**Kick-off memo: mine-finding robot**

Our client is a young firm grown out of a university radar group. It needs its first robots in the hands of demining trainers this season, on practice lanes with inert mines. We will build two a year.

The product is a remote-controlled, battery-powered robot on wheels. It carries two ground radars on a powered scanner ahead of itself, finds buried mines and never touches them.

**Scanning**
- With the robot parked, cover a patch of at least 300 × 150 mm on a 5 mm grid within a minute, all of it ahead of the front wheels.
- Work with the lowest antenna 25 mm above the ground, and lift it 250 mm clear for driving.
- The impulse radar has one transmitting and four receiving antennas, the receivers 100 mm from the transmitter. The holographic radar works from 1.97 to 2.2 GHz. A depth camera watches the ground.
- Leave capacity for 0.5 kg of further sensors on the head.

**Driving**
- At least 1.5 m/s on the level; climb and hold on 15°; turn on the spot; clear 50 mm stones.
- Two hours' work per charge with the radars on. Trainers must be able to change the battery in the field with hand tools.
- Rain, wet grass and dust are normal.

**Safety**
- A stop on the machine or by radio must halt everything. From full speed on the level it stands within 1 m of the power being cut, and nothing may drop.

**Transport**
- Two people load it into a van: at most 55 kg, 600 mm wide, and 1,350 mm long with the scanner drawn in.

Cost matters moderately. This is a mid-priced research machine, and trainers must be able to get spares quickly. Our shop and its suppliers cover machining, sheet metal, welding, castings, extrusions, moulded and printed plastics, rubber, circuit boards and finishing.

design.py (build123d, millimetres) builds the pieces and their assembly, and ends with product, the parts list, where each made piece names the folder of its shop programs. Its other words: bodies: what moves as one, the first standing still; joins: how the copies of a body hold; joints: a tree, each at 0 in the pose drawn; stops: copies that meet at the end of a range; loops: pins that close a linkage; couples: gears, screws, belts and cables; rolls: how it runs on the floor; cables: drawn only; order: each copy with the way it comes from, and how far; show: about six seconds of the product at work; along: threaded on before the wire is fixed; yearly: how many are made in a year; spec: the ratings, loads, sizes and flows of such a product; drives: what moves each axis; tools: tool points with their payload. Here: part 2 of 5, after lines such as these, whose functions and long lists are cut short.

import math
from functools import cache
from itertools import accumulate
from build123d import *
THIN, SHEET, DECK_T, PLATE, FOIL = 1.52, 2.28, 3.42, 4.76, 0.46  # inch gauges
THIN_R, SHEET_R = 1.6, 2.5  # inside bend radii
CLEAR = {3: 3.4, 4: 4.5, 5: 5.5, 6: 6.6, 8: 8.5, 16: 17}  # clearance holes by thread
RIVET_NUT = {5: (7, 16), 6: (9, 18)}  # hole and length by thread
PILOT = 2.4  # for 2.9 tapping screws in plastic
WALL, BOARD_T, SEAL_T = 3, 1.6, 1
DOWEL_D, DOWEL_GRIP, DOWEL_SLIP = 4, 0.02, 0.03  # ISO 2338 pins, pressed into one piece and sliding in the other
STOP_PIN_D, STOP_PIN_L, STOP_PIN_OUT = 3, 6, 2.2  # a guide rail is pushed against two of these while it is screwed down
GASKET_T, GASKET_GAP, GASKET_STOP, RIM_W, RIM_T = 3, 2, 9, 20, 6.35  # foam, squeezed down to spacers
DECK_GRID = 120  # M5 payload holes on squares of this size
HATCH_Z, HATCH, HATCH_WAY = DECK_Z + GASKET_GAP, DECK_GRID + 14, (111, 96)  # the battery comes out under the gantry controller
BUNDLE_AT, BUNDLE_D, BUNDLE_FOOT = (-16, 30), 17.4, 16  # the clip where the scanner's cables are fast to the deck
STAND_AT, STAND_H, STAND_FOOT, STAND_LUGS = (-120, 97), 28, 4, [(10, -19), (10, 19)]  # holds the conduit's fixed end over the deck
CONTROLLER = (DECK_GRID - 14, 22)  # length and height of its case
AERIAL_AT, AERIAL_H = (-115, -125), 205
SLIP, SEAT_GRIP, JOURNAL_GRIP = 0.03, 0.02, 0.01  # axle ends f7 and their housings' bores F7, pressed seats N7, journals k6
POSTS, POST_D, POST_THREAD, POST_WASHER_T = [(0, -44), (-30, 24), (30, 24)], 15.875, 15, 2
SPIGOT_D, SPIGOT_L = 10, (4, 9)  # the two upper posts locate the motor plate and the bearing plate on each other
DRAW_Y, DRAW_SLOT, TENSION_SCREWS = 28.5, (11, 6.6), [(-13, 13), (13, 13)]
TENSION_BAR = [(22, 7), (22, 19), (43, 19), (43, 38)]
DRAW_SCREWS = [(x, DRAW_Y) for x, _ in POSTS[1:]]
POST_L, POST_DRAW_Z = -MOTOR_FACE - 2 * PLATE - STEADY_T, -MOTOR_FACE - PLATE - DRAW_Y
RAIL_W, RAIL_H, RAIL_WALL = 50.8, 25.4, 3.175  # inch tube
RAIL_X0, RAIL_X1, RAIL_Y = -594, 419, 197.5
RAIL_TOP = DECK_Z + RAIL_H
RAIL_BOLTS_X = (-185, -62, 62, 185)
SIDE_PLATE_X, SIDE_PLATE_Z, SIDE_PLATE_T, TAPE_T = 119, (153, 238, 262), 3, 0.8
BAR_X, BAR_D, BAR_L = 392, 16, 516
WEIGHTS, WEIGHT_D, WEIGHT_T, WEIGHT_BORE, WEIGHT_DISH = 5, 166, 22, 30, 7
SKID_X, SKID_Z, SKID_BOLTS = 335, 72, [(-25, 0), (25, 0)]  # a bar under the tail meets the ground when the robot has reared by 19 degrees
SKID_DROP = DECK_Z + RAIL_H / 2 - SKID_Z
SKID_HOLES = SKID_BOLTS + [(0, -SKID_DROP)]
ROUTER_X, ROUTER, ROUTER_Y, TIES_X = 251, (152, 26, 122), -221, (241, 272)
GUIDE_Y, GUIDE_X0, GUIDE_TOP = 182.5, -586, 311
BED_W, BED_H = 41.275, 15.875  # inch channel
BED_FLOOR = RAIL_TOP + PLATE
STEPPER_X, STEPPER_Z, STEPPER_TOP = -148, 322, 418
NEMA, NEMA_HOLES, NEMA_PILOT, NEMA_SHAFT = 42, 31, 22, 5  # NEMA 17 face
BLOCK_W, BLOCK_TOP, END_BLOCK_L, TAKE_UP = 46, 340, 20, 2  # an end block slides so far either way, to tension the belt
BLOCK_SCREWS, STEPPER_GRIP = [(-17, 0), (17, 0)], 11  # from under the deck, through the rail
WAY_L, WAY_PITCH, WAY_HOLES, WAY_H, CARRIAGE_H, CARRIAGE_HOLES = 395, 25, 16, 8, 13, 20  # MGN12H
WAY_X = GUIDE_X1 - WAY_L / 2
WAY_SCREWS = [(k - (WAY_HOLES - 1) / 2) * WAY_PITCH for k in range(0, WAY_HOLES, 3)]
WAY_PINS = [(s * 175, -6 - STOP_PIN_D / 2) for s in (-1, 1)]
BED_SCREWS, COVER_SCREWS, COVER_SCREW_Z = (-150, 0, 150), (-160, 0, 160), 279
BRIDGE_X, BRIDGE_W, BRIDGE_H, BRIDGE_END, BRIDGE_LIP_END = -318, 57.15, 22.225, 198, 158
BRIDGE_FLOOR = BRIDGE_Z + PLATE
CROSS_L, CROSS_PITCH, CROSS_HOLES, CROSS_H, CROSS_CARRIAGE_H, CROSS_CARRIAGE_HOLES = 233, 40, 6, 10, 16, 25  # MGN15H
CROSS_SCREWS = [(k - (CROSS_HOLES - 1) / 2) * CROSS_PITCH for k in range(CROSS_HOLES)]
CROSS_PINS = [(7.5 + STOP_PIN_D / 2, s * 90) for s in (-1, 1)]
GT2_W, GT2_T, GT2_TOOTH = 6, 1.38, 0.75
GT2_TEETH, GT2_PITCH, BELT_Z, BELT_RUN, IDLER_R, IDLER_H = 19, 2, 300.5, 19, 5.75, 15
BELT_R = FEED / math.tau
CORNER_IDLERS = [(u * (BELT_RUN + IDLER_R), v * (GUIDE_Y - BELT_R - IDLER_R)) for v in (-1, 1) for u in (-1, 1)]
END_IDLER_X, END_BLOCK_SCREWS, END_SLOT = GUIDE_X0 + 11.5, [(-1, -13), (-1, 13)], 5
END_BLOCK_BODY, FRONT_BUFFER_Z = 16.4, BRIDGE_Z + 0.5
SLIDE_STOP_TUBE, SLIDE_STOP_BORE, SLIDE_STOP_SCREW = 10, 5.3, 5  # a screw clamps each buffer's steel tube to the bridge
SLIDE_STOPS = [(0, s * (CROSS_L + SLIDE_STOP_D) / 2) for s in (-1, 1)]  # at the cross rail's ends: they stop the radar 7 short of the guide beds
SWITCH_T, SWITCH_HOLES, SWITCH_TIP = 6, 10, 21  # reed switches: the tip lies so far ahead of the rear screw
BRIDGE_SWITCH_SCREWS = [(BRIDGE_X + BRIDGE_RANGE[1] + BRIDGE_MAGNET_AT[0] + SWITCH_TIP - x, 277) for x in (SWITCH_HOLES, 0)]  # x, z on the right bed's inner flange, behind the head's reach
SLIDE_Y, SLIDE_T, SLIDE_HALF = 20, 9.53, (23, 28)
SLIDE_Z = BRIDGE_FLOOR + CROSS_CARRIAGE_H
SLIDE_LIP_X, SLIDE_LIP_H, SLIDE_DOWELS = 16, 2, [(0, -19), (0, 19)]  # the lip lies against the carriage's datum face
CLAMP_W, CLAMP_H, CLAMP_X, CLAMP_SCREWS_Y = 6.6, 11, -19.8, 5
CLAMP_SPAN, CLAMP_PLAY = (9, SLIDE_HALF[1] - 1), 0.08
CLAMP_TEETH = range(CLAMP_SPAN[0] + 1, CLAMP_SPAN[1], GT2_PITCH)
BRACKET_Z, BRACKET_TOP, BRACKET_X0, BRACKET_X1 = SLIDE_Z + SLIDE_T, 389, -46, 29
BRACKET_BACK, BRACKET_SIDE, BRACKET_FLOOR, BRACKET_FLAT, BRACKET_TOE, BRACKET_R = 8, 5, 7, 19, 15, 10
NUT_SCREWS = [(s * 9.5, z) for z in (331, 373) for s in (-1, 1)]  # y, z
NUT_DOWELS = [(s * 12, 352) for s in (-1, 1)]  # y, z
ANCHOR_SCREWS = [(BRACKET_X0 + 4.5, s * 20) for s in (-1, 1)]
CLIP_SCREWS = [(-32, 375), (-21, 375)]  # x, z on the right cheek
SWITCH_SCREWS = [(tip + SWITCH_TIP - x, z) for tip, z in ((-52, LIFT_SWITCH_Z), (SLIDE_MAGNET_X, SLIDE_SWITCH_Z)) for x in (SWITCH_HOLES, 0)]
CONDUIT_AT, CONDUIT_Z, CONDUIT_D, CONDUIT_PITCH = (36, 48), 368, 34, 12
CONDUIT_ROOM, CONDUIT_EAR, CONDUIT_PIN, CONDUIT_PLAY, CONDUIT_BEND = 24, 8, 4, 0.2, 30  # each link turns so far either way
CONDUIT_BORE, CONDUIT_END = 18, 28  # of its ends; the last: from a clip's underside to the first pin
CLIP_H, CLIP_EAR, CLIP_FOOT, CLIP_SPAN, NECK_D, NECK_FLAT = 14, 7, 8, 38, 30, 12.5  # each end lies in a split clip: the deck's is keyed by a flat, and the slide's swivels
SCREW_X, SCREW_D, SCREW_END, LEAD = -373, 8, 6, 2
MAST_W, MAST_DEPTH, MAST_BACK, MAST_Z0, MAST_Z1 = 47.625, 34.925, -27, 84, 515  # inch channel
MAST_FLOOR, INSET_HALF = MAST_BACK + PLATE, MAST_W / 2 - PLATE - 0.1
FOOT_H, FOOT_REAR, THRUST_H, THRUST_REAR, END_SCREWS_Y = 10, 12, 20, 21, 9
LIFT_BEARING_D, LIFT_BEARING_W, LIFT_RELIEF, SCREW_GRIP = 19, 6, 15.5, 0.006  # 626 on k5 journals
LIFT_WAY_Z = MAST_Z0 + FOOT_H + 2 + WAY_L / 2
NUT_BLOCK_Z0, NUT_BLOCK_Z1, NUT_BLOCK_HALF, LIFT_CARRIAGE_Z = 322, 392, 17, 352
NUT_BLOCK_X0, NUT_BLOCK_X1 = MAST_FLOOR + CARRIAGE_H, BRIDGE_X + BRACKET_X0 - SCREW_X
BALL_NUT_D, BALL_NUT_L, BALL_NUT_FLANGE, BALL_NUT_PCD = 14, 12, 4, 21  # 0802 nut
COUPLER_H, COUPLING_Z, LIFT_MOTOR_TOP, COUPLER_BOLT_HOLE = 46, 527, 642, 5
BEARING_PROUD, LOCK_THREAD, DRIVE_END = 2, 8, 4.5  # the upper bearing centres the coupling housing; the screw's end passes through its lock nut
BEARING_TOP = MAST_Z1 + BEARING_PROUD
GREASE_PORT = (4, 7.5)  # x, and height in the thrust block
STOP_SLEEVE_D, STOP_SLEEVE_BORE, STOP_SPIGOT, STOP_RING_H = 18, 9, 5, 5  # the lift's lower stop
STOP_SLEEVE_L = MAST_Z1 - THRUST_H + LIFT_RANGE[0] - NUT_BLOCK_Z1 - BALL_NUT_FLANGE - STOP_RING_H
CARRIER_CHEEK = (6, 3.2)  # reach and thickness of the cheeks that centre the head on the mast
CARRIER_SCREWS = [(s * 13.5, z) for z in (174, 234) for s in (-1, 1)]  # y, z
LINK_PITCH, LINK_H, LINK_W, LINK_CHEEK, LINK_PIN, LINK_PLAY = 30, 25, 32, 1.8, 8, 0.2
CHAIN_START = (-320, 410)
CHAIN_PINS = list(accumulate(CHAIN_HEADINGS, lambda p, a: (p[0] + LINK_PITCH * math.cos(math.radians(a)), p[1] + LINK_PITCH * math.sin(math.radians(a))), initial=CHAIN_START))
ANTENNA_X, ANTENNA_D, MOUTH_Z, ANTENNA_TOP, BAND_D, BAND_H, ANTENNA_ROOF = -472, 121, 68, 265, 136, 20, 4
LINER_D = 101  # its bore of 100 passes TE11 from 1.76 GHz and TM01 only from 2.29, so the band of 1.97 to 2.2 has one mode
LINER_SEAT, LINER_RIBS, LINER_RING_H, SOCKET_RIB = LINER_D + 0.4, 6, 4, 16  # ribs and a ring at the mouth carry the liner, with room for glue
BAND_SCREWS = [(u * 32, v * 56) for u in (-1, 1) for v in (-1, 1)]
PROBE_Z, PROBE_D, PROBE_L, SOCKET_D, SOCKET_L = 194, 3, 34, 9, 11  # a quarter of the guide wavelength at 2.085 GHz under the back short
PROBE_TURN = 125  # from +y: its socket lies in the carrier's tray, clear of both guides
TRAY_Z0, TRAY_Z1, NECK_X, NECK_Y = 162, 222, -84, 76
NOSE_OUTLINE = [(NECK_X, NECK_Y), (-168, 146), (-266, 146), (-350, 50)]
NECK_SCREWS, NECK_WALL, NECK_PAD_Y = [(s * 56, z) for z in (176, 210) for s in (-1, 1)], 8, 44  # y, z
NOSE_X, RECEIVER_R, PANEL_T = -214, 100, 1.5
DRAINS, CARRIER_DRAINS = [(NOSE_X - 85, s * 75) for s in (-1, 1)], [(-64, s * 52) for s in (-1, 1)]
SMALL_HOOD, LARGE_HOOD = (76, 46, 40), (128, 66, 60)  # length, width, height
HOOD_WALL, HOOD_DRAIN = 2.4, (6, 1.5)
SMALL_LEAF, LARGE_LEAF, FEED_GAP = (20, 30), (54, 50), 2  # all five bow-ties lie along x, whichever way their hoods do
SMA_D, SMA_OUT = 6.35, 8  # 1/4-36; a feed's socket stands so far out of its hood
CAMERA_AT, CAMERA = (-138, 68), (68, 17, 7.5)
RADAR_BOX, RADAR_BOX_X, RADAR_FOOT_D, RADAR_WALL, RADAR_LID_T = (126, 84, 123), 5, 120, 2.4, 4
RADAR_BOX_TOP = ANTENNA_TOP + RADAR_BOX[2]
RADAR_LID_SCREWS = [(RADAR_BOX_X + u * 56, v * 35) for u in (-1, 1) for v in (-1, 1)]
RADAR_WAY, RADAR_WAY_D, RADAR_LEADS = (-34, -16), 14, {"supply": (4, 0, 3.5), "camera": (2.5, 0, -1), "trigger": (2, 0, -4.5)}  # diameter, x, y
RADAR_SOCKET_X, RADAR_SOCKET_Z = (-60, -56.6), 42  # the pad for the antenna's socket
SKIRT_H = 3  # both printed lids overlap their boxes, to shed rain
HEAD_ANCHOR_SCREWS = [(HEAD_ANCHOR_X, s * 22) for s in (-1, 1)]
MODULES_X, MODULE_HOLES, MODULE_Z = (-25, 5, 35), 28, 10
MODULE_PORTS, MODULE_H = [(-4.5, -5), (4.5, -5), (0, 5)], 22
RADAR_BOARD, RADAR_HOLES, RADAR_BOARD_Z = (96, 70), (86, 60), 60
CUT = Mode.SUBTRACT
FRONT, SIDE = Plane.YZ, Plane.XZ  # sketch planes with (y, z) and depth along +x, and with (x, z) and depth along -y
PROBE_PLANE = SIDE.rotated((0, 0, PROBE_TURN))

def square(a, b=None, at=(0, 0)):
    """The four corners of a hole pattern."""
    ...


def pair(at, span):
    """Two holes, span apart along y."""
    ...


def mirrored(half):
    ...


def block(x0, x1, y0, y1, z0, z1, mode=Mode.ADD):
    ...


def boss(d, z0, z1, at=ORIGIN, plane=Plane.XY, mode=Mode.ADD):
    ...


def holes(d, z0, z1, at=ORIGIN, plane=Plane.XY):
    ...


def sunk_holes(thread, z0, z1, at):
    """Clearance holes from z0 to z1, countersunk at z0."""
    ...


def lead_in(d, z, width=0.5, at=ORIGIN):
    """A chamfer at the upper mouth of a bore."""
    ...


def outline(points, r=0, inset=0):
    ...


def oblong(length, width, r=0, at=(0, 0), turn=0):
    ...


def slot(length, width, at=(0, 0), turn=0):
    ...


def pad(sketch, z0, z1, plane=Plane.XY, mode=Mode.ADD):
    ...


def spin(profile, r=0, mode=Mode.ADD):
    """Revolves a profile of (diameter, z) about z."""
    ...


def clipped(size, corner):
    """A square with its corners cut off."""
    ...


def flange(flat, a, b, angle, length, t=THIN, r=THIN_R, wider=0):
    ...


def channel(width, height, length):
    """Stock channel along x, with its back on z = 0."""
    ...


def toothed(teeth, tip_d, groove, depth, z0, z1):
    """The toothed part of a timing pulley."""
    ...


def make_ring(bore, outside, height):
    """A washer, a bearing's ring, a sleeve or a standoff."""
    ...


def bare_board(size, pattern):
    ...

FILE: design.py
def make_motor_post():
    spigot, low, high = SPIGOT_D - SLIP, -SPIGOT_L[0], POST_L + SPIGOT_L[1]
    with BuildPart() as p:
        spin([(0, low), (spigot - 1, low), (spigot, low + 0.5), (spigot, 0), (POST_D - 1, 0), (POST_D, 0.5),
              (POST_D, POST_L - 0.5), (POST_D - 1, POST_L), (spigot, POST_L), (spigot, high - 0.5), (spigot - 1, high), (0, high)])
        holes(5, low, low + POST_THREAD)
        holes(5, high - POST_THREAD, high)
        holes(5, -POST_D, POST_D, [(0, POST_DRAW_Z)], SIDE)
    return p.part


def make_tension_bar():
    with BuildPart() as p:
        pad(outline([*TENSION_BAR, *((-x, y) for x, y in reversed(TENSION_BAR))], 3), 0, RIM_T)
        for at in DRAW_SCREWS:
            pad(slot(*DRAW_SLOT, at), 0, RIM_T, mode=CUT)
        holes(5, 0, RIM_T, TENSION_SCREWS)
    return p.part


# ==== Rails and ballast

def make_rail(side):
    """side: -1 left, 1 right. The origin is on the underside, abreast of the robot's."""
    with BuildPart() as p:
        pad(oblong(RAIL_W, RAIL_H, at=(0, RAIL_H / 2)), RAIL_X0, RAIL_X1, FRONT)
        pad(oblong(RAIL_W - 2 * RAIL_WALL, RAIL_H - 2 * RAIL_WALL, at=(0, RAIL_H / 2)), RAIL_X0, RAIL_X1, FRONT, CUT)
        holes(RIVET_NUT[6][0], 0, RAIL_WALL, [(x, 0) for x in RAIL_BOLTS_X])
        holes(RIVET_NUT[5][0], RAIL_H - RAIL_WALL, RAIL_H, [(WAY_X + x, side * (GUIDE_Y - RAIL_Y)) for x in BED_SCREWS])
        holes(CLEAR[4], 0, RAIL_H, [(STEPPER_X + x, side * (GUIDE_Y - RAIL_Y)) for x, _ in BLOCK_SCREWS])
        holes(CLEAR[BAR_D], -RAIL_W / 2, RAIL_W / 2, [(BAR_X, RAIL_H / 2)], SIDE)
        holes(RIVET_NUT[6][0], side * (RAIL_WALL - RAIL_W / 2), -side * RAIL_W / 2, [(SKID_X + x, RAIL_H / 2) for x, _ in SKID_BOLTS], SIDE)
    return p.part


def make_left_rail():
    return make_rail(-1)


def make_right_rail():
    return make_rail(1)


def make_rail_plug():  # its ribs are left off
    inside = (RAIL_W - 2 * RAIL_WALL + 0.08, RAIL_H - 2 * RAIL_WALL + 0.08)
    with BuildPart() as p:
        pad(oblong(RAIL_W, RAIL_H, 1.5), 0, 2.5)
        pad(oblong(*inside, 1), -12, 0)
        pad(oblong(inside[0] - 4, inside[1] - 4, 1), -12, 0, mode=CUT)
    return p.part


def make_strip(length, width, thickness):
    with BuildPart() as p:
        pad(oblong(length, width), 0, thickness)
    return p.part


def make_side_plate():
    _, knee, top = (z - SIDE_PLATE_Z[0] for z in SIDE_PLATE_Z)
    with BuildPart() as p:
        pad(outline([(0, 0), (SIDE_PLATE_X, knee), (SIDE_PLATE_X, top), (-SIDE_PLATE_X, top), (-SIDE_PLATE_X, knee)], 2), 0, SIDE_PLATE_T)
    return p.part


def make_ballast_bar():
    with BuildPart() as p:
        boss(BAR_D, -BAR_L, 0)
        chamfer(p.edges().filter_by(GeomType.CIRCLE), 0.8)
    return p.part


def make_ballast_sleeve():  # centres the plates on the bar
    length, outside = WEIGHTS * WEIGHT_T - 1, WEIGHT_BORE - 0.3
    with BuildPart() as p:
        spin([(16.5, 0), (outside - 2, 0), (outside, 1), (outside, length - 1), (outside - 2, length), (16.5, length)])
    return p.part


def make_weight():
    face = WEIGHT_T / 2
    with BuildPart() as p:
        boss(WEIGHT_D, -face, face)
        fillet(p.edges().filter_by(GeomType.CIRCLE), 4)
        for s in (-1, 1):
            spin([(52, s * face), (60, s * (face - WEIGHT_DISH)), (WEIGHT_D - 32, s * (face - WEIGHT_DISH)), (WEIGHT_D - 24, s * face)], mode=CUT)
        holes(WEIGHT_BORE, -face, face)
    return p.part


def make_skid_leg():  # its end is slimmer than the bar, so that the bar touches the ground first
    top, foot = RAIL_H / 2 - 1, POST_D / 2 - 1
    with BuildPart() as p:
        pad(outline([(-35, top), (-35, -top), (-foot, -SKID_DROP - foot), (foot, -SKID_DROP - foot), (35, -top), (35, top)], 6), 0, DECK_T)
        holes(CLEAR[6], 0, DECK_T, SKID_HOLES)
    return p.part


def make_skid_bar():
    half = RAIL_Y + RAIL_W / 2
    with BuildPart() as p:
        boss(POST_D, -half, half)
        chamfer(p.edges().filter_by(GeomType.CIRCLE), 0.5)
        for s in (-1, 1):
            holes(6, s * (half - 16), s * half)
    return p.part


def make_router():
    length, thick, height = ROUTER
    with BuildPart() as p:
        pad(outline([(-thick / 2, 0), (thick / 2, 0), (thick / 2, height - 22), (6 - thick / 2, height), (-thick / 2, height)], 2.5), -length / 2, length / 2, FRONT)
        for x in range(-60, 61, 20):
            block(x - 6, x + 6, -thick / 2, 1 - thick / 2, height - 14, height - 12, CUT)
        for x in TIES_X:
            for y0, y1, z0 in ((-3.3, thick / 2, 3.5), (-3.3, -1.8, 0)):
                block(x - ROUTER_X - 2.6, x - ROUTER_X + 2.6, y0, y1, z0, 5, CUT)
    return p.part


def make_cable_tie():
    y, eye = RAIL_W / 2, ROUTER_Y + RAIL_Y + ROUTER[1] / 2
    loop = [(-y, 0), (y, 0), (y, RAIL_H), (eye, RAIL_H + 3.5), (-y, RAIL_H + 3.5)]
    with BuildPart() as p:
        pad(outline(loop, inset=-1.2), -2.4, 2.4, FRONT)
        pad(outline(loop), -2.4, 2.4, FRONT, CUT)
        block(-3.5, 3.5, y + 1, y + 6, 8, 16)
    return p.part


# ==== Gantry

def make_guide_bed():
    x0, x1 = GUIDE_X0 - WAY_X, STEPPER_X + BLOCK_W / 2 - WAY_X
    with BuildPart() as p:
        channel(BED_W, BED_H, WAY_L)
        block(x0, x1, -BED_W / 2, BED_W / 2, 0, PLATE)
        holes(3, 0, PLATE, [(x, 0) for x in WAY_SCREWS])
        holes(STOP_PIN_D - DOWEL_GRIP, 0, PLATE, WAY_PINS)
        holes(3, 0, PLATE, [(x - WAY_X, z - RAIL_TOP) for x, z in BRIDGE_SWITCH_SCREWS], SIDE.offset(BED_W / 2 - PLATE))
        sunk_holes(5, PLATE, 0, [(x, 0) for x in BED_SCREWS])
        holes(CLEAR[4], 0, PLATE, [(STEPPER_X - WAY_X + x, y) for x, y in BLOCK_SCREWS])
        holes(4, 0, PLATE, [(END_IDLER_X - WAY_X + x, y) for x, y in END_BLOCK_SCREWS])
        holes(3, -BED_W / 2, BED_W / 2, [(x - END_BLOCK_L / 2, COVER_SCREW_Z - RAIL_TOP) for x in COVER_SCREWS], SIDE)
    return p.part


def make_guide_cover():
    half, inner = (WAY_L + END_BLOCK_L) / 2 - 0.3, BED_W / 2 - THIN_R
    height = GUIDE_TOP - BED_FLOOR + 0.5
    with BuildPart() as p:
        block(-half, half, -inner, BED_W / 2 + 2, -THIN, 0)
        flange(Plane.XY.offset(-THIN), (half, -inner), (-half, -inner), -90, height - THIN - THIN_R)
        holes(CLEAR[3], inner, inner + 5, [(x, COVER_SCREW_Z - GUIDE_TOP) for x in COVER_SCREWS], SIDE)
    return p.part


def make_end_block():
    x0, step, top = GUIDE_X0 - END_IDLER_X, BRIDGE_FLOOR - BED_FLOOR, GUIDE_TOP - THIN - BED_FLOOR - 1
    with BuildPart() as p:
        block(x0, x0 + END_BLOCK_BODY, -BED_W / 2 + 0.2, BED_W / 2 - 0.2, 0, top)
        block(x0 + 4, x0 + END_BLOCK_L, -BED_W / 2, BED_W / 2, step, top, CUT)
        holes(3, step - 7, step)
        for at in END_BLOCK_SCREWS:
            pad(slot(END_SLOT + 2 * TAKE_UP, END_SLOT, at), 0, step, mode=CUT)
    return p.part


def make_motor_block():
    seat, top = STEPPER_Z - BED_FLOOR, BLOCK_TOP - BED_FLOOR
    with BuildPart() as p:
        pad(oblong(BLOCK_W, BLOCK_W, 2), 0, top)
        pad(oblong(NEMA + 0.6, NEMA + 0.6, 5), seat, top, mode=CUT)
        holes(NEMA_PILOT + 0.05, 0, seat)
        lead_in(NEMA_PILOT + 0.05, seat)
        pad(oblong(20, 14, 3.5, (0, BELT_Z - BED_FLOOR)), -BLOCK_W / 2, 0, FRONT, CUT)  # the belt's window
        holes(CLEAR[3], 0, seat, square(NEMA_HOLES))
        holes(6.5, 0, seat - STEPPER_GRIP, square(NEMA_HOLES))
        holes(4, 0, 9, BLOCK_SCREWS)
    return p.part


def make_stepper(length):
    """The case of a NEMA 17 stepper with its brake and encoder; the face is z = 0, and the plug hangs under the cap toward +x."""
    with BuildPart() as p:
        pad(clipped(NEMA, 4), 0, 9)
        pad(clipped(NEMA - 0.6, 4), 9, 39)
        pad(clipped(NEMA, 4), 39, 48)
        pad(oblong(NEMA, NEMA, 3), 48, length)
        pad(oblong(NEMA + 18, NEMA, 3, (9, 0)), length - 12, length)
        chamfer(p.edges().group_by(Axis.Z)[-1], 1)
        boss(NEMA_PILOT, -2, 0)
        holes(NEMA_SHAFT + 0.1, -2, 11)
        holes(26.6, 11, 38)
        holes(3, 0, 7, square(NEMA_HOLES))
    return p.part


def make_stepper_rotor(shaft):
    with BuildPart() as p:
        boss(NEMA_SHAFT, -shaft, 12)
        boss(26, 11.2, 37.8)
        block(2, 3, -3, 3, -shaft, -5, CUT)
    return p.part


def make_stepper_plug():
    with BuildPart() as p:
        pad(oblong(17, 34, 2, (8.5, 0)), -16, 0)
        boss(12, 17, 34, [(0, -9)], FRONT)
    return p.part


def make_gt2_pulley():
    with BuildPart() as p:
        toothed(GT2_TEETH, 2 * BELT_R - 0.5, 1.1, 0.75, -3.5, 3.5)
        boss(16, -4.5, -3.5)
        boss(16, 3.5, 11.5)
        holes(NEMA_SHAFT, -4.5, 11.5)
        holes(3, 0, 8, [(0, 7.5)], FRONT)
    return p.part


def make_idler():
    mid = BELT_Z - BRIDGE_FLOOR
    with BuildPart() as p:
        spin([(5.3, mid - 4.5), (11.5, mid - 4.5), (11.5, mid - 3.5), (10, mid - 3.5), (10, mid + 3.5), (11.5, mid + 3.5), (11.5, mid + 4.5), (5.3, mid + 4.5)])
    return p.part


def make_idler_core():
    mid = BELT_Z - BRIDGE_FLOOR
    with BuildPart() as p:
        spin([(3.1, 0), (7, 0), (7, mid - 4.7), (5.2, mid - 4.7), (5.2, mid + 4.7), (7, mid + 4.7), (7, IDLER_H), (3.1, IDLER_H)])
    return p.part


def way_section(width, height, play=0):
    """A ball guide's rail with its two raceways."""
    y, z = width / 2 + play, 0.7 * height
    half = [(y, 0), (y, z - 1.3 + play), (y - 1, z), (y, z + 1.3 - play), (y, height + play)]
    return outline([*half, *((-u, v) for u, v in reversed(half))])


def make_way(width, height, length, pitch, count):
    at = [((k - (count - 1) / 2) * pitch, 0) for k in range(count)]
    with BuildPart() as p:
        pad(way_section(width, height), -length / 2, length / 2, FRONT)
        holes(3.5, 0, height, at)
        holes(6, height - 4.5, height, at)
    return p.part


def make_carriage(way, way_h, width, height, length, pattern):
    with BuildPart() as p:
        block(6 - length / 2, length / 2 - 6, -width / 2, width / 2, height - way_h - 2, height)
        block(-length / 2, length / 2, 0.4 - width / 2, width / 2 - 0.4, height - way_h - 2, height - 0.4)  # return caps and wipers
        pad(way_section(way, way_h, 0.03), -length, length, FRONT, CUT)
        holes(3, height - 4, height, square(pattern))
    return p.part


def make_bridge():
    """Along x, which lies across the robot."""
    with BuildPart() as p:
        channel(BRIDGE_W, BRIDGE_H, 2 * BRIDGE_LIP_END)
        block(-BRIDGE_END, BRIDGE_END, -BRIDGE_W / 2, BRIDGE_W / 2, 0, PLATE)
        holes(3, 0, PLATE, [(x, 0) for x in CROSS_SCREWS] + [(y, x) for x, y in CORNER_IDLERS])
        holes(CLEAR[3], 0, PLATE, square(CARRIAGE_HOLES, at=(-GUIDE_Y, 0)) + square(CARRIAGE_HOLES, at=(GUIDE_Y, 0)))
        holes(SLIDE_STOP_SCREW, 0, PLATE, [(y, x) for x, y in SLIDE_STOPS])
        holes(STOP_PIN_D - DOWEL_GRIP, 0, PLATE, [(y, -x) for x, y in CROSS_PINS])
        holes(6.5, 0, PLATE, [(0, -CLAMP_X)])  # the belt clamp's screws are reached through it
    return p.part


def make_slide_plate():
    length, width = (2 * half for half in SLIDE_HALF)
    with BuildPart() as p:
        pad(oblong(length, width, 2), -SLIDE_LIP_H, SLIDE_T)
        block(-length, SLIDE_LIP_X, -width, width, -SLIDE_LIP_H, 0, CUT)
        holes(CLEAR[3], 0, SLIDE_T, square(CROSS_CARRIAGE_HOLES))
        holes(DOWEL_D - DOWEL_GRIP, 0, SLIDE_T, SLIDE_DOWELS)
        holes(3, 0, SLIDE_T, pair((CLAMP_X, 0), 2 * CLAMP_SCREWS_Y))
    return p.part


def belt_end(side, play, z0, z1, mode=Mode.ADD):
    """The GT2 belt as it lies in the clamp. Its back runs on the corner idlers, so its teeth face +x, toward the carriage."""
    back, (inner, outer) = -BELT_RUN - CLAMP_X - GT2_T / 2, CLAMP_SPAN
    block(back - play, back + GT2_T - GT2_TOOTH + play, side * inner, side * outer, z0, z1, mode)
    boss(1.1 + play, z0, z1, [(back + GT2_T - 0.55, side * y) for y in CLAMP_TEETH], mode=mode)


def make_belt_clamp():  # each end of the belt is pressed into a toothed slot, which the slide plate closes
    with BuildPart() as p:
        block(-CLAMP_W / 2, CLAMP_W / 2, -CLAMP_SPAN[1], CLAMP_SPAN[1], -CLAMP_H, 0)
        for side in (-1, 1):
            belt_end(side, CLAMP_PLAY, BELT_Z - GT2_W / 2 - SLIDE_Z, 0, CUT)
        holes(CLEAR[3], -CLAMP_H, 0, pair((0, 0), 2 * CLAMP_SCREWS_Y))
    return p.part


def make_belt_end():  # the length between the two ends changes its shape with every move, and stands with the cables
    with BuildPart() as p:
        belt_end(1, 0, -GT2_W / 2, GT2_W / 2)
    return p.part


def make_lift_bracket():
    top, half = BRACKET_TOP - BRACKET_Z, SLIDE_HALF[1]
    with BuildPart() as p:
        pad(outline([(BRACKET_X0, 0), (BRACKET_X1, 0), (BRACKET_X1, BRACKET_TOE), (BRACKET_X0 + BRACKET_FLAT, top), (BRACKET_X0, top)]), -half, half, SIDE)
        pad(oblong(100, 2 * (half - BRACKET_SIDE), BRACKET_R, (BRACKET_X0 + BRACKET_BACK + 50, 0)), BRACKET_FLOOR, top, mode=CUT)
        holes(CLEAR[3], 0, BRACKET_FLOOR, square(CROSS_CARRIAGE_HOLES))
        holes(CLEAR[4], BRACKET_X0, BRACKET_X0 + BRACKET_BACK, [(y, z - BRACKET_Z) for y, z in NUT_SCREWS], FRONT)
        holes(DOWEL_D + DOWEL_SLIP, 0, BRACKET_FLOOR, SLIDE_DOWELS)
        holes(DOWEL_D + DOWEL_SLIP, BRACKET_X0, BRACKET_X0 + BRACKET_BACK, [(y, z - BRACKET_Z) for y, z in NUT_DOWELS], FRONT)
        holes(3, top - 9, top, ANCHOR_SCREWS)
        holes(3, -half, 7 - half, [(x, z - BRACKET_Z) for x, z in CLIP_SCREWS + SWITCH_SCREWS], SIDE)
    return p.part


def clip_half(side):
    """Half of the ring round the conduit's neck, with an ear at each end."""
    boss(NECK_D + 8, 0, CLIP_H)
    block(-CLIP_EAR, CLIP_EAR, -CLIP_SPAN / 2 - 4, CLIP_SPAN / 2 + 4, 0, CLIP_H)
    block(0, -side * CLIP_SPAN, -CLIP_SPAN, CLIP_SPAN, 0, CLIP_H, CUT)


def make_conduit_clip():
    cheek, screws = SLIDE_HALF[1] - CONDUIT_AT[1], [(x - CONDUIT_AT[0], z - CONDUIT_Z) for x, z in CLIP_SCREWS]
    (first, _), (last, _) = screws
    with BuildPart() as p:
        clip_half(-1)
        pad(outline([(first - 5, cheek), (0, cheek), (0, 0), (-NECK_D / 2, 0), (last + 6, cheek + CLIP_FOOT), (first - 5, cheek + CLIP_FOOT)]), 0, CLIP_H)
        holes(NECK_D + 0.5, 0, CLIP_H)
        holes(CLEAR[3], -cheek - CLIP_FOOT, -cheek, screws, SIDE)
        holes(PILOT, -9, 0, [(s * CLIP_SPAN / 2, CLIP_H / 2) for s in (-1, 1)], FRONT)
    return p.part


def make_conduit_cap():
    with BuildPart() as p:
        clip_half(1)
        holes(NECK_D + 0.5, 0, CLIP_H)
        for d, x in ((CLEAR[3], 0), (6.5, CLIP_EAR)):
            holes(d, x, CLIP_SPAN, [(s * CLIP_SPAN / 2, CLIP_H / 2) for s in (-1, 1)], FRONT)
    return p.part


def make_conduit_stand():  # its origin is under the clip
    front, half, floor = -NECK_D / 2 - 4, STAND_LUGS[1][1] + 6, STAND_FOOT - STAND_H
    with BuildPart() as p:
        clip_half(-1)
        block(front, 0, -half, half, -STAND_H, 0)
        block(0, STAND_LUGS[0][0] + 7, -half, half, -STAND_H, floor)
        holes(NECK_D + 0.5, 0, CLIP_H)
        block(-NECK_D / 2 - 1, -NECK_FLAT - 0.1, -9, 9, 0, CLIP_H)
        holes(CONDUIT_D + 0.6, -3.5, 0)
        holes(CONDUIT_BORE + 4, -STAND_H, 0)
        block(0, CLIP_SPAN, -CONDUIT_BORE / 2 - 2, CONDUIT_BORE / 2 + 2, -STAND_H, floor, CUT)
        holes(CLEAR[5], -STAND_H, floor, STAND_LUGS)
        holes(PILOT, -9, 0, [(s * CLIP_SPAN / 2, CLIP_H / 2) for s in (-1, 1)], FRONT)
    return p.part


def conduit_joint(z, way, plane):
    """Trims the tube to a joint at height z about the plane's normal. A link's lower end (way -1) has the inner ears with their pins, and its upper end (way 1) the outer ears."""
    inside, outside, pivot = CONDUIT_ROOM / 2, CONDUIT_D / 2, [(0, z)]
    split, relief = (inside + outside) / 2, CONDUIT_D * math.tan(math.radians(CONDUIT_BEND / 2))
    pad(outline([(0, z), (CONDUIT_D, z - way * relief), (CONDUIT_D, z + way), (-CONDUIT_D, z + way), (-CONDUIT_D, z - way * relief)][::way]), -CONDUIT_D, CONDUIT_D, plane, CUT)
    for s in (-1, 1):
        if way > 0:
            holes(CONDUIT_EAR + 2 * CONDUIT_PLAY, 0, s * split, pivot, plane)
            boss(CONDUIT_EAR, s * split, s * outside, pivot, plane)
            holes(CONDUIT_PIN + CONDUIT_PLAY, 0, s * outside, pivot, plane)
        else:
            holes(CONDUIT_EAR + 2 * CONDUIT_PLAY, s * (split - CONDUIT_PLAY), s * CONDUIT_D, pivot, plane)
            boss(CONDUIT_EAR, s * inside, s * (split - CONDUIT_PLAY), pivot, plane)
            boss(CONDUIT_PIN, s * inside, s * outside, pivot, plane)


def conduit_neck(z):
    spin([(CONDUIT_BORE, z - 3), (CONDUIT_D, z - 3), (CONDUIT_D, z - 0.3), (NECK_D, z - 0.3), (NECK_D, z + CLIP_H + 0.3), (CONDUIT_D, z + CLIP_H + 0.3), (CONDUIT_D, z + CLIP_H + 3), (CONDUIT_BORE, z + CLIP_H + 3)])


def make_conduit_link():
    with BuildPart() as p:
        add(make_ring(CONDUIT_ROOM, CONDUIT_D, CONDUIT_PITCH))
        conduit_joint(0, -1, FRONT)
        conduit_joint(CONDUIT_PITCH, 1, SIDE)
    return p.part


def make_conduit_deck_end():
    with BuildPart() as p:
        conduit_neck(0)
        block(-NECK_D, -NECK_FLAT, -NECK_D, NECK_D, -0.3, CLIP_H + 0.3, CUT)
        add(Pos(0, 0, CLIP_H + 3) * make_ring(CONDUIT_ROOM, CONDUIT_D, CONDUIT_END - CLIP_H - 3))
        conduit_joint(CONDUIT_END, 1, SIDE)
    return p.part


def make_conduit_slide_end():  # its origin is on its pin, and it hangs from there
    with BuildPart() as p:
        conduit_neck(CONDUIT_END - CLIP_H)
        add(make_ring(CONDUIT_ROOM, CONDUIT_D, CONDUIT_END - CLIP_H - 3))
        conduit_joint(0, -1, FRONT)
    return p.part


def make_lamp():
    with BuildPart() as p:
        boss(40, 0, 8)
        boss(42, 8, 42)
        fillet(p.edges().group_by(Axis.Z)[-1], 4)
    return p.part


def make_controller():
    with BuildPart() as p:
        pad(oblong(HATCH, HATCH, 4), 0, 3)
        pad(oblong(CONTROLLER[0], HATCH, 2), 3, CONTROLLER[1])
        holes(CLEAR[5], 0, 3, square(DECK_GRID))
    return p.part


def make_bundle_clip():
    axis = [(0, BUNDLE_D / 2 + 1.5)]
    with BuildPart() as p:
        boss(BUNDLE_D + 3, -6, 6, axis, SIDE)
        block(0, BUNDLE_FOOT + 6, -6, 6, 0, 1.5)
        holes(BUNDLE_D, -6, 6, axis, SIDE)
        holes(CLEAR[5], 0, 1.5, [(BUNDLE_FOOT, 0)])
    return p.part


def make_bundle_tie():
    with BuildPart() as p:
        boss(14, -1.25, 1.25)
        block(-2.3, 2.3, -10.5, -6.5, -2.3, 2.3)
        holes(12, -2.3, 2.3)
    return p.part


def make_aerial():
    with BuildPart() as p:
        spin([(0, -12), (8, -12), (8, 0), (14, 0), (14, 8), (11, 10), (11, 24), (13, 26), (13, 110), (9, 135), (7, AERIAL_H - 3), (4, AERIAL_H), (0, AERIAL_H)])
    return p.part


def make_receiver():
    with BuildPart() as p:
        spin([(0, 0), (56, 0), (62, 5), (62, 17), (54, 23), (30, 26), (0, 26)])
        holes(4, 0, 8)
    return p.part


# ==== Lift

def make_mast():
    """Along x, which stands upright on the robot; x = 0 is its foot."""
    length = MAST_Z1 - MAST_Z0
    with BuildPart() as p:
        with Locations((length / 2, 0, 0)):
            channel(MAST_W, MAST_DEPTH, length)
        block(length - THRUST_H, length, -MAST_W, MAST_W, PLATE, MAST_DEPTH, CUT)  # the thrust block sits on the flanges' ends
        holes(STOP_PIN_D - DOWEL_GRIP, 0, PLATE, [(LIFT_WAY_Z - MAST_Z0 + x, y) for x, y in WAY_PINS])
        holes(3, 0, PLATE, [(LIFT_WAY_Z - MAST_Z0 + x, 0) for x in WAY_SCREWS])
        holes(CLEAR[4], 0, PLATE, pair((FOOT_H / 2, 0), 2 * END_SCREWS_Y) + pair((length - THRUST_H / 2, 0), 2 * END_SCREWS_Y) + [(z - MAST_Z0, y) for y, z in CARRIER_SCREWS])
    return p.part


def end_block(rear, half, height, seat):
    block(MAST_FLOOR, rear, -half, half, 0, height)
    spin([(0, 0), (LIFT_RELIEF, 0), (LIFT_RELIEF, height - seat), (LIFT_BEARING_D, height - seat), (LIFT_BEARING_D, height - 0.4), (LIFT_BEARING_D + 0.8, height), (0, height)], mode=CUT)
    holes(4, MAST_FLOOR, MAST_FLOOR + 10, [(s * END_SCREWS_Y, height / 2) for s in (-1, 1)], FRONT)


def make_foot_block():
    with BuildPart() as p:
        end_block(FOOT_REAR, INSET_HALF, FOOT_H, LIFT_BEARING_W + 0.5)  # this bearing floats
    return p.part


def make_thrust_block():
    with BuildPart() as p:
        end_block(THRUST_REAR, MAST_W / 2, THRUST_H, 2 * LIFT_BEARING_W - BEARING_PROUD)
        holes(CLEAR[3], 0, THRUST_H, square(NEMA_HOLES))
        holes(4, 0, MAST_W / 2, [GREASE_PORT], SIDE)
    return p.part


def make_stop_sleeve():  # hangs under the thrust block, at z = 0
    spigot, low = LIFT_RELIEF - 0.06, -STOP_SLEEVE_L
    with BuildPart() as p:
        spin([(STOP_SLEEVE_BORE, low), (STOP_SLEEVE_D - 3, low), (STOP_SLEEVE_D, low + 1.5), (STOP_SLEEVE_D, 0), (spigot, 0), (spigot, STOP_SPIGOT - 0.5), (spigot - 1, STOP_SPIGOT), (STOP_SLEEVE_BORE, STOP_SPIGOT)])
    return p.part


def make_coupling_housing():
    with BuildPart() as p:
        pad(oblong(NEMA, NEMA + 2, 2), 0, COUPLER_H)
        holes(LIFT_RELIEF, 0, COUPLER_H)
        holes(LIFT_BEARING_D + DOWEL_SLIP, 0, BEARING_PROUD)
        holes(NEMA_PILOT + 0.05, 4, COUPLER_H)
        lead_in(NEMA_PILOT + 0.05, COUPLER_H)
        pad(oblong(20, 26, 4, (0, COUPLING_Z + 12 - MAST_Z1)), 0, NEMA / 2, FRONT, CUT)
        holes(COUPLER_BOLT_HOLE, 0, COUPLER_H, square(NEMA_HOLES))
    return p.part


def make_nut_block():
    height = NUT_BLOCK_Z1 - NUT_BLOCK_Z0
    on_carriage = square(CARRIAGE_HOLES, at=(0, LIFT_CARRIAGE_Z - NUT_BLOCK_Z0))
    with BuildPart() as p:
        block(NUT_BLOCK_X0, NUT_BLOCK_X1, -NUT_BLOCK_HALF, NUT_BLOCK_HALF, 0, height)
        holes(SCREW_D + 1.5, 0, height)
        holes(BALL_NUT_D + 0.05, height - BALL_NUT_L - 1, height)
        lead_in(BALL_NUT_D + 0.05, height)
        holes(3, height - 9, height, pair((0, 0), BALL_NUT_PCD))
        holes(DOWEL_D - DOWEL_GRIP, NUT_BLOCK_X0, NUT_BLOCK_X1, [(y, z - NUT_BLOCK_Z0) for y, z in NUT_DOWELS], FRONT)
        holes(CLEAR[3], NUT_BLOCK_X0, NUT_BLOCK_X1, on_carriage, FRONT)
        holes(6.5, NUT_BLOCK_X1 - 5.5, NUT_BLOCK_X1, on_carriage, FRONT)
        holes(4, NUT_BLOCK_X1 - 11, NUT_BLOCK_X1, [(y, z - NUT_BLOCK_Z0) for y, z in NUT_SCREWS], FRONT)
    return p.part

def make_ball_screw():
    foot, head = FOOT_H, BEARING_TOP - MAST_Z0 - 2 * LIFT_BEARING_W
    with BuildPart() as p:
        boss(DRIVE_END, head, COUPLING_Z + 11 - MAST_Z0)
        boss(SCREW_END, foot - LIFT_BEARING_W - 1, BEARING_TOP - MAST_Z0 + LOCK_THREAD)
        boss(SCREW_END + SCREW_GRIP, foot - LIFT_BEARING_W, head + 2 * LIFT_BEARING_W)
        boss(SCREW_D, foot, head)
    return p.part


def make_ball_nut():
    with BuildPart() as p:
        pad(slot(27, 17.6, turn=90), 0, BALL_NUT_FLANGE)
        boss(BALL_NUT_D, -BALL_NUT_L, 0)
        holes(SCREW_D + 0.06, -BALL_NUT_L, BALL_NUT_FLANGE)
        holes(CLEAR[3], 0, BALL_NUT_FLANGE, pair((0, 0), BALL_NUT_PCD))
    return p.part


def make_coupling():
    with BuildPart() as p:
        boss(19, 0, 24)
        for z in (9, 11.7, 14.4):
            spin([(13, z), (19, z), (19, z + 0.6), (13, z + 0.6)], mode=CUT)
        holes(DRIVE_END, 0, 12)
        holes(NEMA_SHAFT, 12, 24)
        for z in (0, 17):
            block(-10, 0, -0.4, 0.4, z, z + 7, CUT)
    return p.part


def make_buffer(height):
    with BuildPart() as p:
        boss(8, -height, 0)
    return p.part


def make_home_switch():
    with BuildPart() as p:
        pad(oblong(32, 10, 1, (-10, 0)), 0, SWITCH_T)
        holes(CLEAR[3], 0, SWITCH_T, [(0, 0), (-SWITCH_HOLES, 0)])
    return p.part


def make_magnet():
    with BuildPart() as p:
        boss(6, 0, 3)
    return p.part


def inner_cheeks(length):
    """The pinned end of a chain link, about the origin and reaching along +x."""
    outer = LINK_W / 2 - LINK_CHEEK - LINK_PLAY
    for s in (-1, 1):
        boss(LINK_H, s * (outer - LINK_CHEEK), s * outer, plane=SIDE)
        block(0, length, s * (outer - LINK_CHEEK), s * outer, -LINK_H / 2, LINK_H / 2)
        boss(LINK_PIN, s * outer, s * LINK_W / 2, plane=SIDE)


def outer_cheeks(x0, x1):
    """The bored end of a chain link, about x1."""
    for s in (-1, 1):
        near, far = s * (LINK_W / 2 - LINK_CHEEK), s * LINK_W / 2
        boss(LINK_H, near, far, [(x1, 0)], SIDE)
        block(x0, x1, near, far, -LINK_H / 2, LINK_H / 2)
    holes(LINK_PIN + LINK_PLAY, -LINK_W, LINK_W, [(x1, 0)], SIDE)


def make_chain_link():
    inside, step = LINK_W / 2 - 2 * LINK_CHEEK - LINK_PLAY, LINK_H / 2 + 0.5
    with BuildPart() as p:
        inner_cheeks(LINK_PITCH - step)
        for s in (-1, 1):
            block(step, LINK_PITCH - step, s * inside, s * LINK_W / 2, -LINK_H / 2, LINK_H / 2)
            block(7, LINK_PITCH - 9, -inside, inside, s * (LINK_H / 2 - LINK_CHEEK), s * LINK_H / 2)
        outer_cheeks(step, LINK_PITCH)
    return p.part


def make_slide_anchor():
    """The chain's end bracket on the slide, about its pivot; +x is up on the robot, and +z forward."""
    foot = BRACKET_TOP - CHAIN_START[1]
    reach = CHAIN_START[0] - BRIDGE_X - ANCHOR_SCREWS[0][0]
    with BuildPart() as p:
        outer_cheeks(foot, 0)
        block(foot, foot + 4, -25, 25, LINK_H / 2 + 2, reach + 3.5)
        for s in (-1, 1):
            pad(outline([(foot, 0), (-6, 0), (-6, LINK_H / 2), (foot + 4, reach - 5), (foot, reach - 5)]), s * (LINK_W / 2 - LINK_CHEEK), s * LINK_W / 2, SIDE)
        holes(CLEAR[3], foot, foot + 4, [(y, reach) for _, y in ANCHOR_SCREWS], FRONT)
    return p.part


def make_head_anchor():
    """The chain's end bracket on the head, about its pivot; +x is down on the robot."""
    foot = CHAIN_PINS[-1][1] - RADAR_BOX_TOP - RADAR_LID_T
    with BuildPart() as p:
        inner_cheeks(foot)
        block(foot - 3, foot, -27, 27, -LINK_H / 2, LINK_H / 2)
        holes(CLEAR[3], foot - 3, foot, [(y, 0) for _, y in HEAD_ANCHOR_SCREWS], FRONT)
    return p.part


# ==== Sensor head

def make_antenna_carrier():
    tray, collar, back = TRAY_Z1 - TRAY_Z0, ANTENNA_TOP - BAND_H - TRAY_Z0, SCREW_X + MAST_BACK - ANTENNA_X
    plan, (reach, thick), gap = mirrored([(0, BAND_D / 2 - 1), (NECK_X, NECK_Y)]), CARRIER_CHEEK, SOCKET_D + 6
    with BuildPart() as p:
        pad(outline(plan), 0, tray)
        pad(outline(mirrored([(-4, BAND_D / 2 - 1 - WALL), (NECK_X + NECK_WALL, NECK_Y - WALL - 1)]), 3), WALL, tray, mode=CUT)
        boss(BAND_D, 0, collar)
        block(back - 14, back + reach, -MAST_W / 2 - thick, MAST_W / 2 + thick, 0, collar)
        block(back, back + reach, -MAST_W / 2 - 0.2, MAST_W / 2 + 0.2, 0, collar, CUT)
        holes(ANTENNA_D + 0.6, 0, collar)
        holes(PILOT, collar - 14, collar, BAND_SCREWS)
        holes(5, back - 9, back, [(y, z - TRAY_Z0) for y, z in CARRIER_SCREWS], FRONT)
        holes(5, NECK_X, NECK_X + NECK_WALL, [(y, z - TRAY_Z0) for y, z in NECK_SCREWS], FRONT)
        holes(5, 0, WALL, CARRIER_DRAINS)
        pad(slot(collar + gap, gap, (0, PROBE_Z - TRAY_Z0 + collar / 2), 90), -BAND_D / 2 - 1, 0, PROBE_PLANE, CUT)  # open at the top: the waveguide lifts out with its socket
    return p.part


def make_nose_shell():
    height, (length, width, _) = TRAY_Z1 - TRAY_Z0, CAMERA
    with BuildPart() as p:
        pad(outline(mirrored(NOSE_OUTLINE), 4), 0, height)
        chamfer(p.edges().group_by(Axis.Z)[0], 1.5)
        pad(outline(mirrored(NOSE_OUTLINE), 2, WALL), WALL, height, mode=CUT)
        for s in (-1, 1):  # pads under the screws
            pad(outline([(NECK_X - 1, s * NECK_PAD_Y), (NECK_X - NECK_WALL, s * NECK_PAD_Y), (NECK_X - NECK_WALL, s * (NECK_Y + 4)), (NECK_X - 1, s * (NECK_Y - 1))][::-s]), WALL, height)
        holes(CLEAR[4], NECK_X - NECK_WALL, NECK_X, [(y, z - TRAY_Z0) for y, z in NECK_SCREWS], FRONT)
        pad(oblong(length - 14, width - 5, 2, CAMERA_AT), 0, WALL, mode=CUT)
        holes(5, 0, WALL, DRAINS)
    return p.part


def make_antenna_panel():
    length, width, _ = CAMERA
    with BuildPart() as p:
        pad(outline(mirrored(NOSE_OUTLINE), 4, WALL + 0.5), 0, PANEL_T)
        pad(oblong(length + 0.6, width + 0.6, 3, CAMERA_AT), 0, PANEL_T, mode=CUT)
        holes(6, 0, PANEL_T, DRAINS)
        for s in (-1, 1):
            pad(oblong(2 * NECK_WALL + 1, NECK_PAD_Y + 1, 1, (NECK_X, s * 1.5 * NECK_PAD_Y)), 0, PANEL_T, mode=CUT)
    return p.part


def make_hood(length, width, height):
    with BuildPart() as p:
        for wall, mode in ((0, Mode.ADD), (HOOD_WALL, CUT)):
            foot = oblong(length - 2 * wall, width - 2 * wall, 10 - wall)
            crown = oblong(length / 4 - 2 * wall, 12 - 2 * wall, 4 - wall)
            loft([foot, Pos(0, 0, 2) * foot, Pos(0, 0, height) * crown], ruled=True, mode=mode)
        pad(oblong(length / 4 - 1, 11, 3.5), height - HOOD_WALL, height)
        holes(CLEAR[6], height - HOOD_WALL, height)
        block(-HOOD_DRAIN[0] / 2, HOOD_DRAIN[0] / 2, -width, width, 0, HOOD_DRAIN[1], CUT)
    return p.part


def make_receiver_hood():
    return make_hood(*SMALL_HOOD)


def make_transmitter_hood():
    return make_hood(*LARGE_HOOD)


def make_leaf(length, width):
    """Half of a bow-tie dipole, fed at its narrow end."""
    with BuildPart() as p:
        pad(outline(mirrored([(FEED_GAP / 2, 2), (0.7 * length, width / 2), (length, width / 2)]), 1.5), 0, FOIL)
    return p.part


def make_receiver_leaf():
    return make_leaf(*SMALL_LEAF)


def make_transmitter_leaf():
    return make_leaf(*LARGE_LEAF)


@cache
def make_feed(height):
    """A balun in a stem, which is soldered across a bow-tie's gap and ends in an SMA socket through the hood's crown."""
    under = height - HOOD_WALL
    with BuildPart() as p:
        block(-4, 4, -1.8, 1.8, FOIL, FOIL + BOARD_T)
        spin([(0, FOIL + BOARD_T), (3.4, FOIL + BOARD_T), (3.4, under - 4), (8, under - 3), (8, under), (SMA_D, under), (SMA_D, height + SMA_OUT), (0, height + SMA_OUT)])
    return p.part


def make_camera():
    length, width, height = CAMERA
    with BuildPart() as p:
        pad(oblong(length, width, 3), 0, height)
        holes(7, 0, 0.6, [(-16, 0), (12, 0)])
    return p.part


def make_waveguide():
    height, room = ANTENNA_TOP - MOUTH_Z, ANTENNA_D - 2 * WALL
    roof, hole = height - ANTENNA_ROOF, SOCKET_D / 2 + 0.1
    with BuildPart() as p:
        spin([(LINER_SEAT, 0), (ANTENNA_D - 1, 0), (ANTENNA_D, 1), (ANTENNA_D, height - BAND_H), (BAND_D, height - BAND_H), (BAND_D, height),
              (0, height), (0, roof), (room, roof), (room, LINER_RING_H + room - LINER_SEAT), (LINER_SEAT, LINER_RING_H)])
        for k in range(LINER_RIBS):  # the first is wide, for the probe's socket
            pad(Rot(0, 0, PROBE_TURN + 360 * k / LINER_RIBS) * oblong(WALL if k else SOCKET_RIB, room / 4, at=(0, 3 * room / 8 + 1)), 1, roof)
        spin([(0, 0), (LINER_SEAT + 2, 0), (LINER_SEAT, 1), (LINER_SEAT, roof), (0, roof)], mode=CUT)
        holes(CLEAR[3], height - BAND_H, height, BAND_SCREWS)
        holes(2 * hole, -BAND_D, 0, [(0, PROBE_Z - MOUTH_Z)], PROBE_PLANE)
        pad(oblong(hole, hole, at=(0, PROBE_Z - MOUTH_Z - hole / math.sqrt(2)), turn=45), -BAND_D, 0, PROBE_PLANE, CUT)  # a gable, which prints without support
    return p.part


def make_liner():  # the socket clocks it while its glue is wet
    height = ANTENNA_TOP - ANTENNA_ROOF - FOIL - MOUTH_Z
    with BuildPart() as p:
        spin([(LINER_D, 0), (LINER_D, height), (LINER_D - 2 * FOIL, height), (LINER_D - 2 * FOIL, 0)])
        holes(SOCKET_D + 0.1, -BAND_D, 0, [(0, PROBE_Z - MOUTH_Z)], SIDE)
    return p.part


def make_back_short():  # the liner's end plate
    with BuildPart() as p:
        boss(LINER_D, 0, FOIL)
    return p.part


def make_probe():
    with BuildPart() as p:
        spin([(0, -PROBE_L), (PROBE_D - 0.6, -PROBE_L), (PROBE_D, 0.3 - PROBE_L), (PROBE_D, 0), (1.25, 0), (1.25, 3), (0, 3)])
    return p.part


def make_probe_socket():  # SMA
    with BuildPart() as p:
        spin([(1.3, 0), (SOCKET_D, 0), (SOCKET_D, SOCKET_L), (12, SOCKET_L), (12, SOCKET_L + 2.5), (SMA_D, SOCKET_L + 2.5), (SMA_D, SOCKET_L + 12.5), (0, SOCKET_L + 12.5), (0, 3.2), (1.3, 3.2)])
    return p.part


def radar_shape(wall):
    """Round where it stands on the waveguide, and oblong under its lid."""
    length, width, height = RADAR_BOX
    foot = oblong(RADAR_FOOT_D - 2 * wall, RADAR_FOOT_D - 2 * wall, RADAR_FOOT_D / 2 - 2 - wall)
    crown = oblong(length - 2 * wall, width - 2 * wall, 8 - wall, (RADAR_BOX_X, 0))
    with BuildPart(mode=Mode.PRIVATE) as p:
        loft([Pos(0, 0, WALL) * foot, Pos(0, 0, height) * crown], ruled=True)
    return p.part


def make_radar_box():
    height = RADAR_BOX[2]
    posts = square(*RADAR_HOLES, at=(RADAR_BOX_X, 0))
    feet = [at for x in MODULES_X for at in pair((x, 0), MODULE_HOLES)]
    with BuildPart() as inside:
        boss(11, height - 14, height, RADAR_LID_SCREWS)
        with Locations(*[(x, y, height - 32) for x, y in RADAR_LID_SCREWS]):
            Cone(1, 5.5, 36)
        for x, y in posts:
            boss(7, WALL, RADAR_BOARD_Z, [(x, y)])
            block(x - 1.2, x + 1.2, y, math.copysign(RADAR_FOOT_D, y), WALL, RADAR_BOARD_Z - 3)
        boss(7, WALL, MODULE_Z, feet)
        add(radar_shape(RADAR_WALL / 2), mode=Mode.INTERSECT)
    with BuildPart() as p:
        add(radar_shape(0))
        add(radar_shape(RADAR_WALL), mode=CUT)
        boss(BAND_D, 0, WALL)
        add(inside.part)
        holes(PILOT, height - 12, height, RADAR_LID_SCREWS)
        holes(PILOT, RADAR_BOARD_Z - 10, RADAR_BOARD_Z, posts)
        holes(PILOT, 1.5, MODULE_Z, feet)
        holes(CLEAR[3], 0, WALL, BAND_SCREWS)
        boss(14, *RADAR_SOCKET_X, [(0, RADAR_SOCKET_Z)], FRONT)
        holes(CLEAR[6], *RADAR_SOCKET_X, [(0, RADAR_SOCKET_Z)], FRONT)
        block(RADAR_FOOT_D / 2 - 5, RADAR_FOOT_D / 2 + 2, -2, 2, WALL, WALL + 2, CUT)  # drain
    return p.part


def make_radar_lid():
    length, width = RADAR_BOX[0] + 0.8, RADAR_BOX[1] + 1.6  # inside the skirt
    with BuildPart() as p:
        pad(oblong(length + 3.6, width + 3.6, 9.8, (RADAR_BOX_X, 0)), -SKIRT_H, RADAR_LID_T)
        chamfer(p.edges().group_by(Axis.Z)[-1], 1)
        pad(oblong(length, width, 8, (RADAR_BOX_X, 0)), -SKIRT_H, 0, mode=CUT)
        boss(8, -6, 0, HEAD_ANCHOR_SCREWS)
        holes(PILOT, -6, RADAR_LID_T, HEAD_ANCHOR_SCREWS)
        holes(CLEAR[3], 0, RADAR_LID_T, RADAR_LID_SCREWS)
        holes(RADAR_WAY_D, 0, RADAR_LID_T, [RADAR_WAY])
    return p.part


def make_radio_module():
    with BuildPart() as p:
        pad(oblong(18, MODULE_HOLES + 7, 2), 0, 2)
        block(-9, 9, -10, 10, 2, 14)
        boss(6.35, 14, MODULE_H, MODULE_PORTS)
        holes(CLEAR[3], 0, 2, pair((0, 0), MODULE_HOLES))
    return p.part


def make_radar_board():
    return bare_board(RADAR_BOARD, RADAR_HOLES)
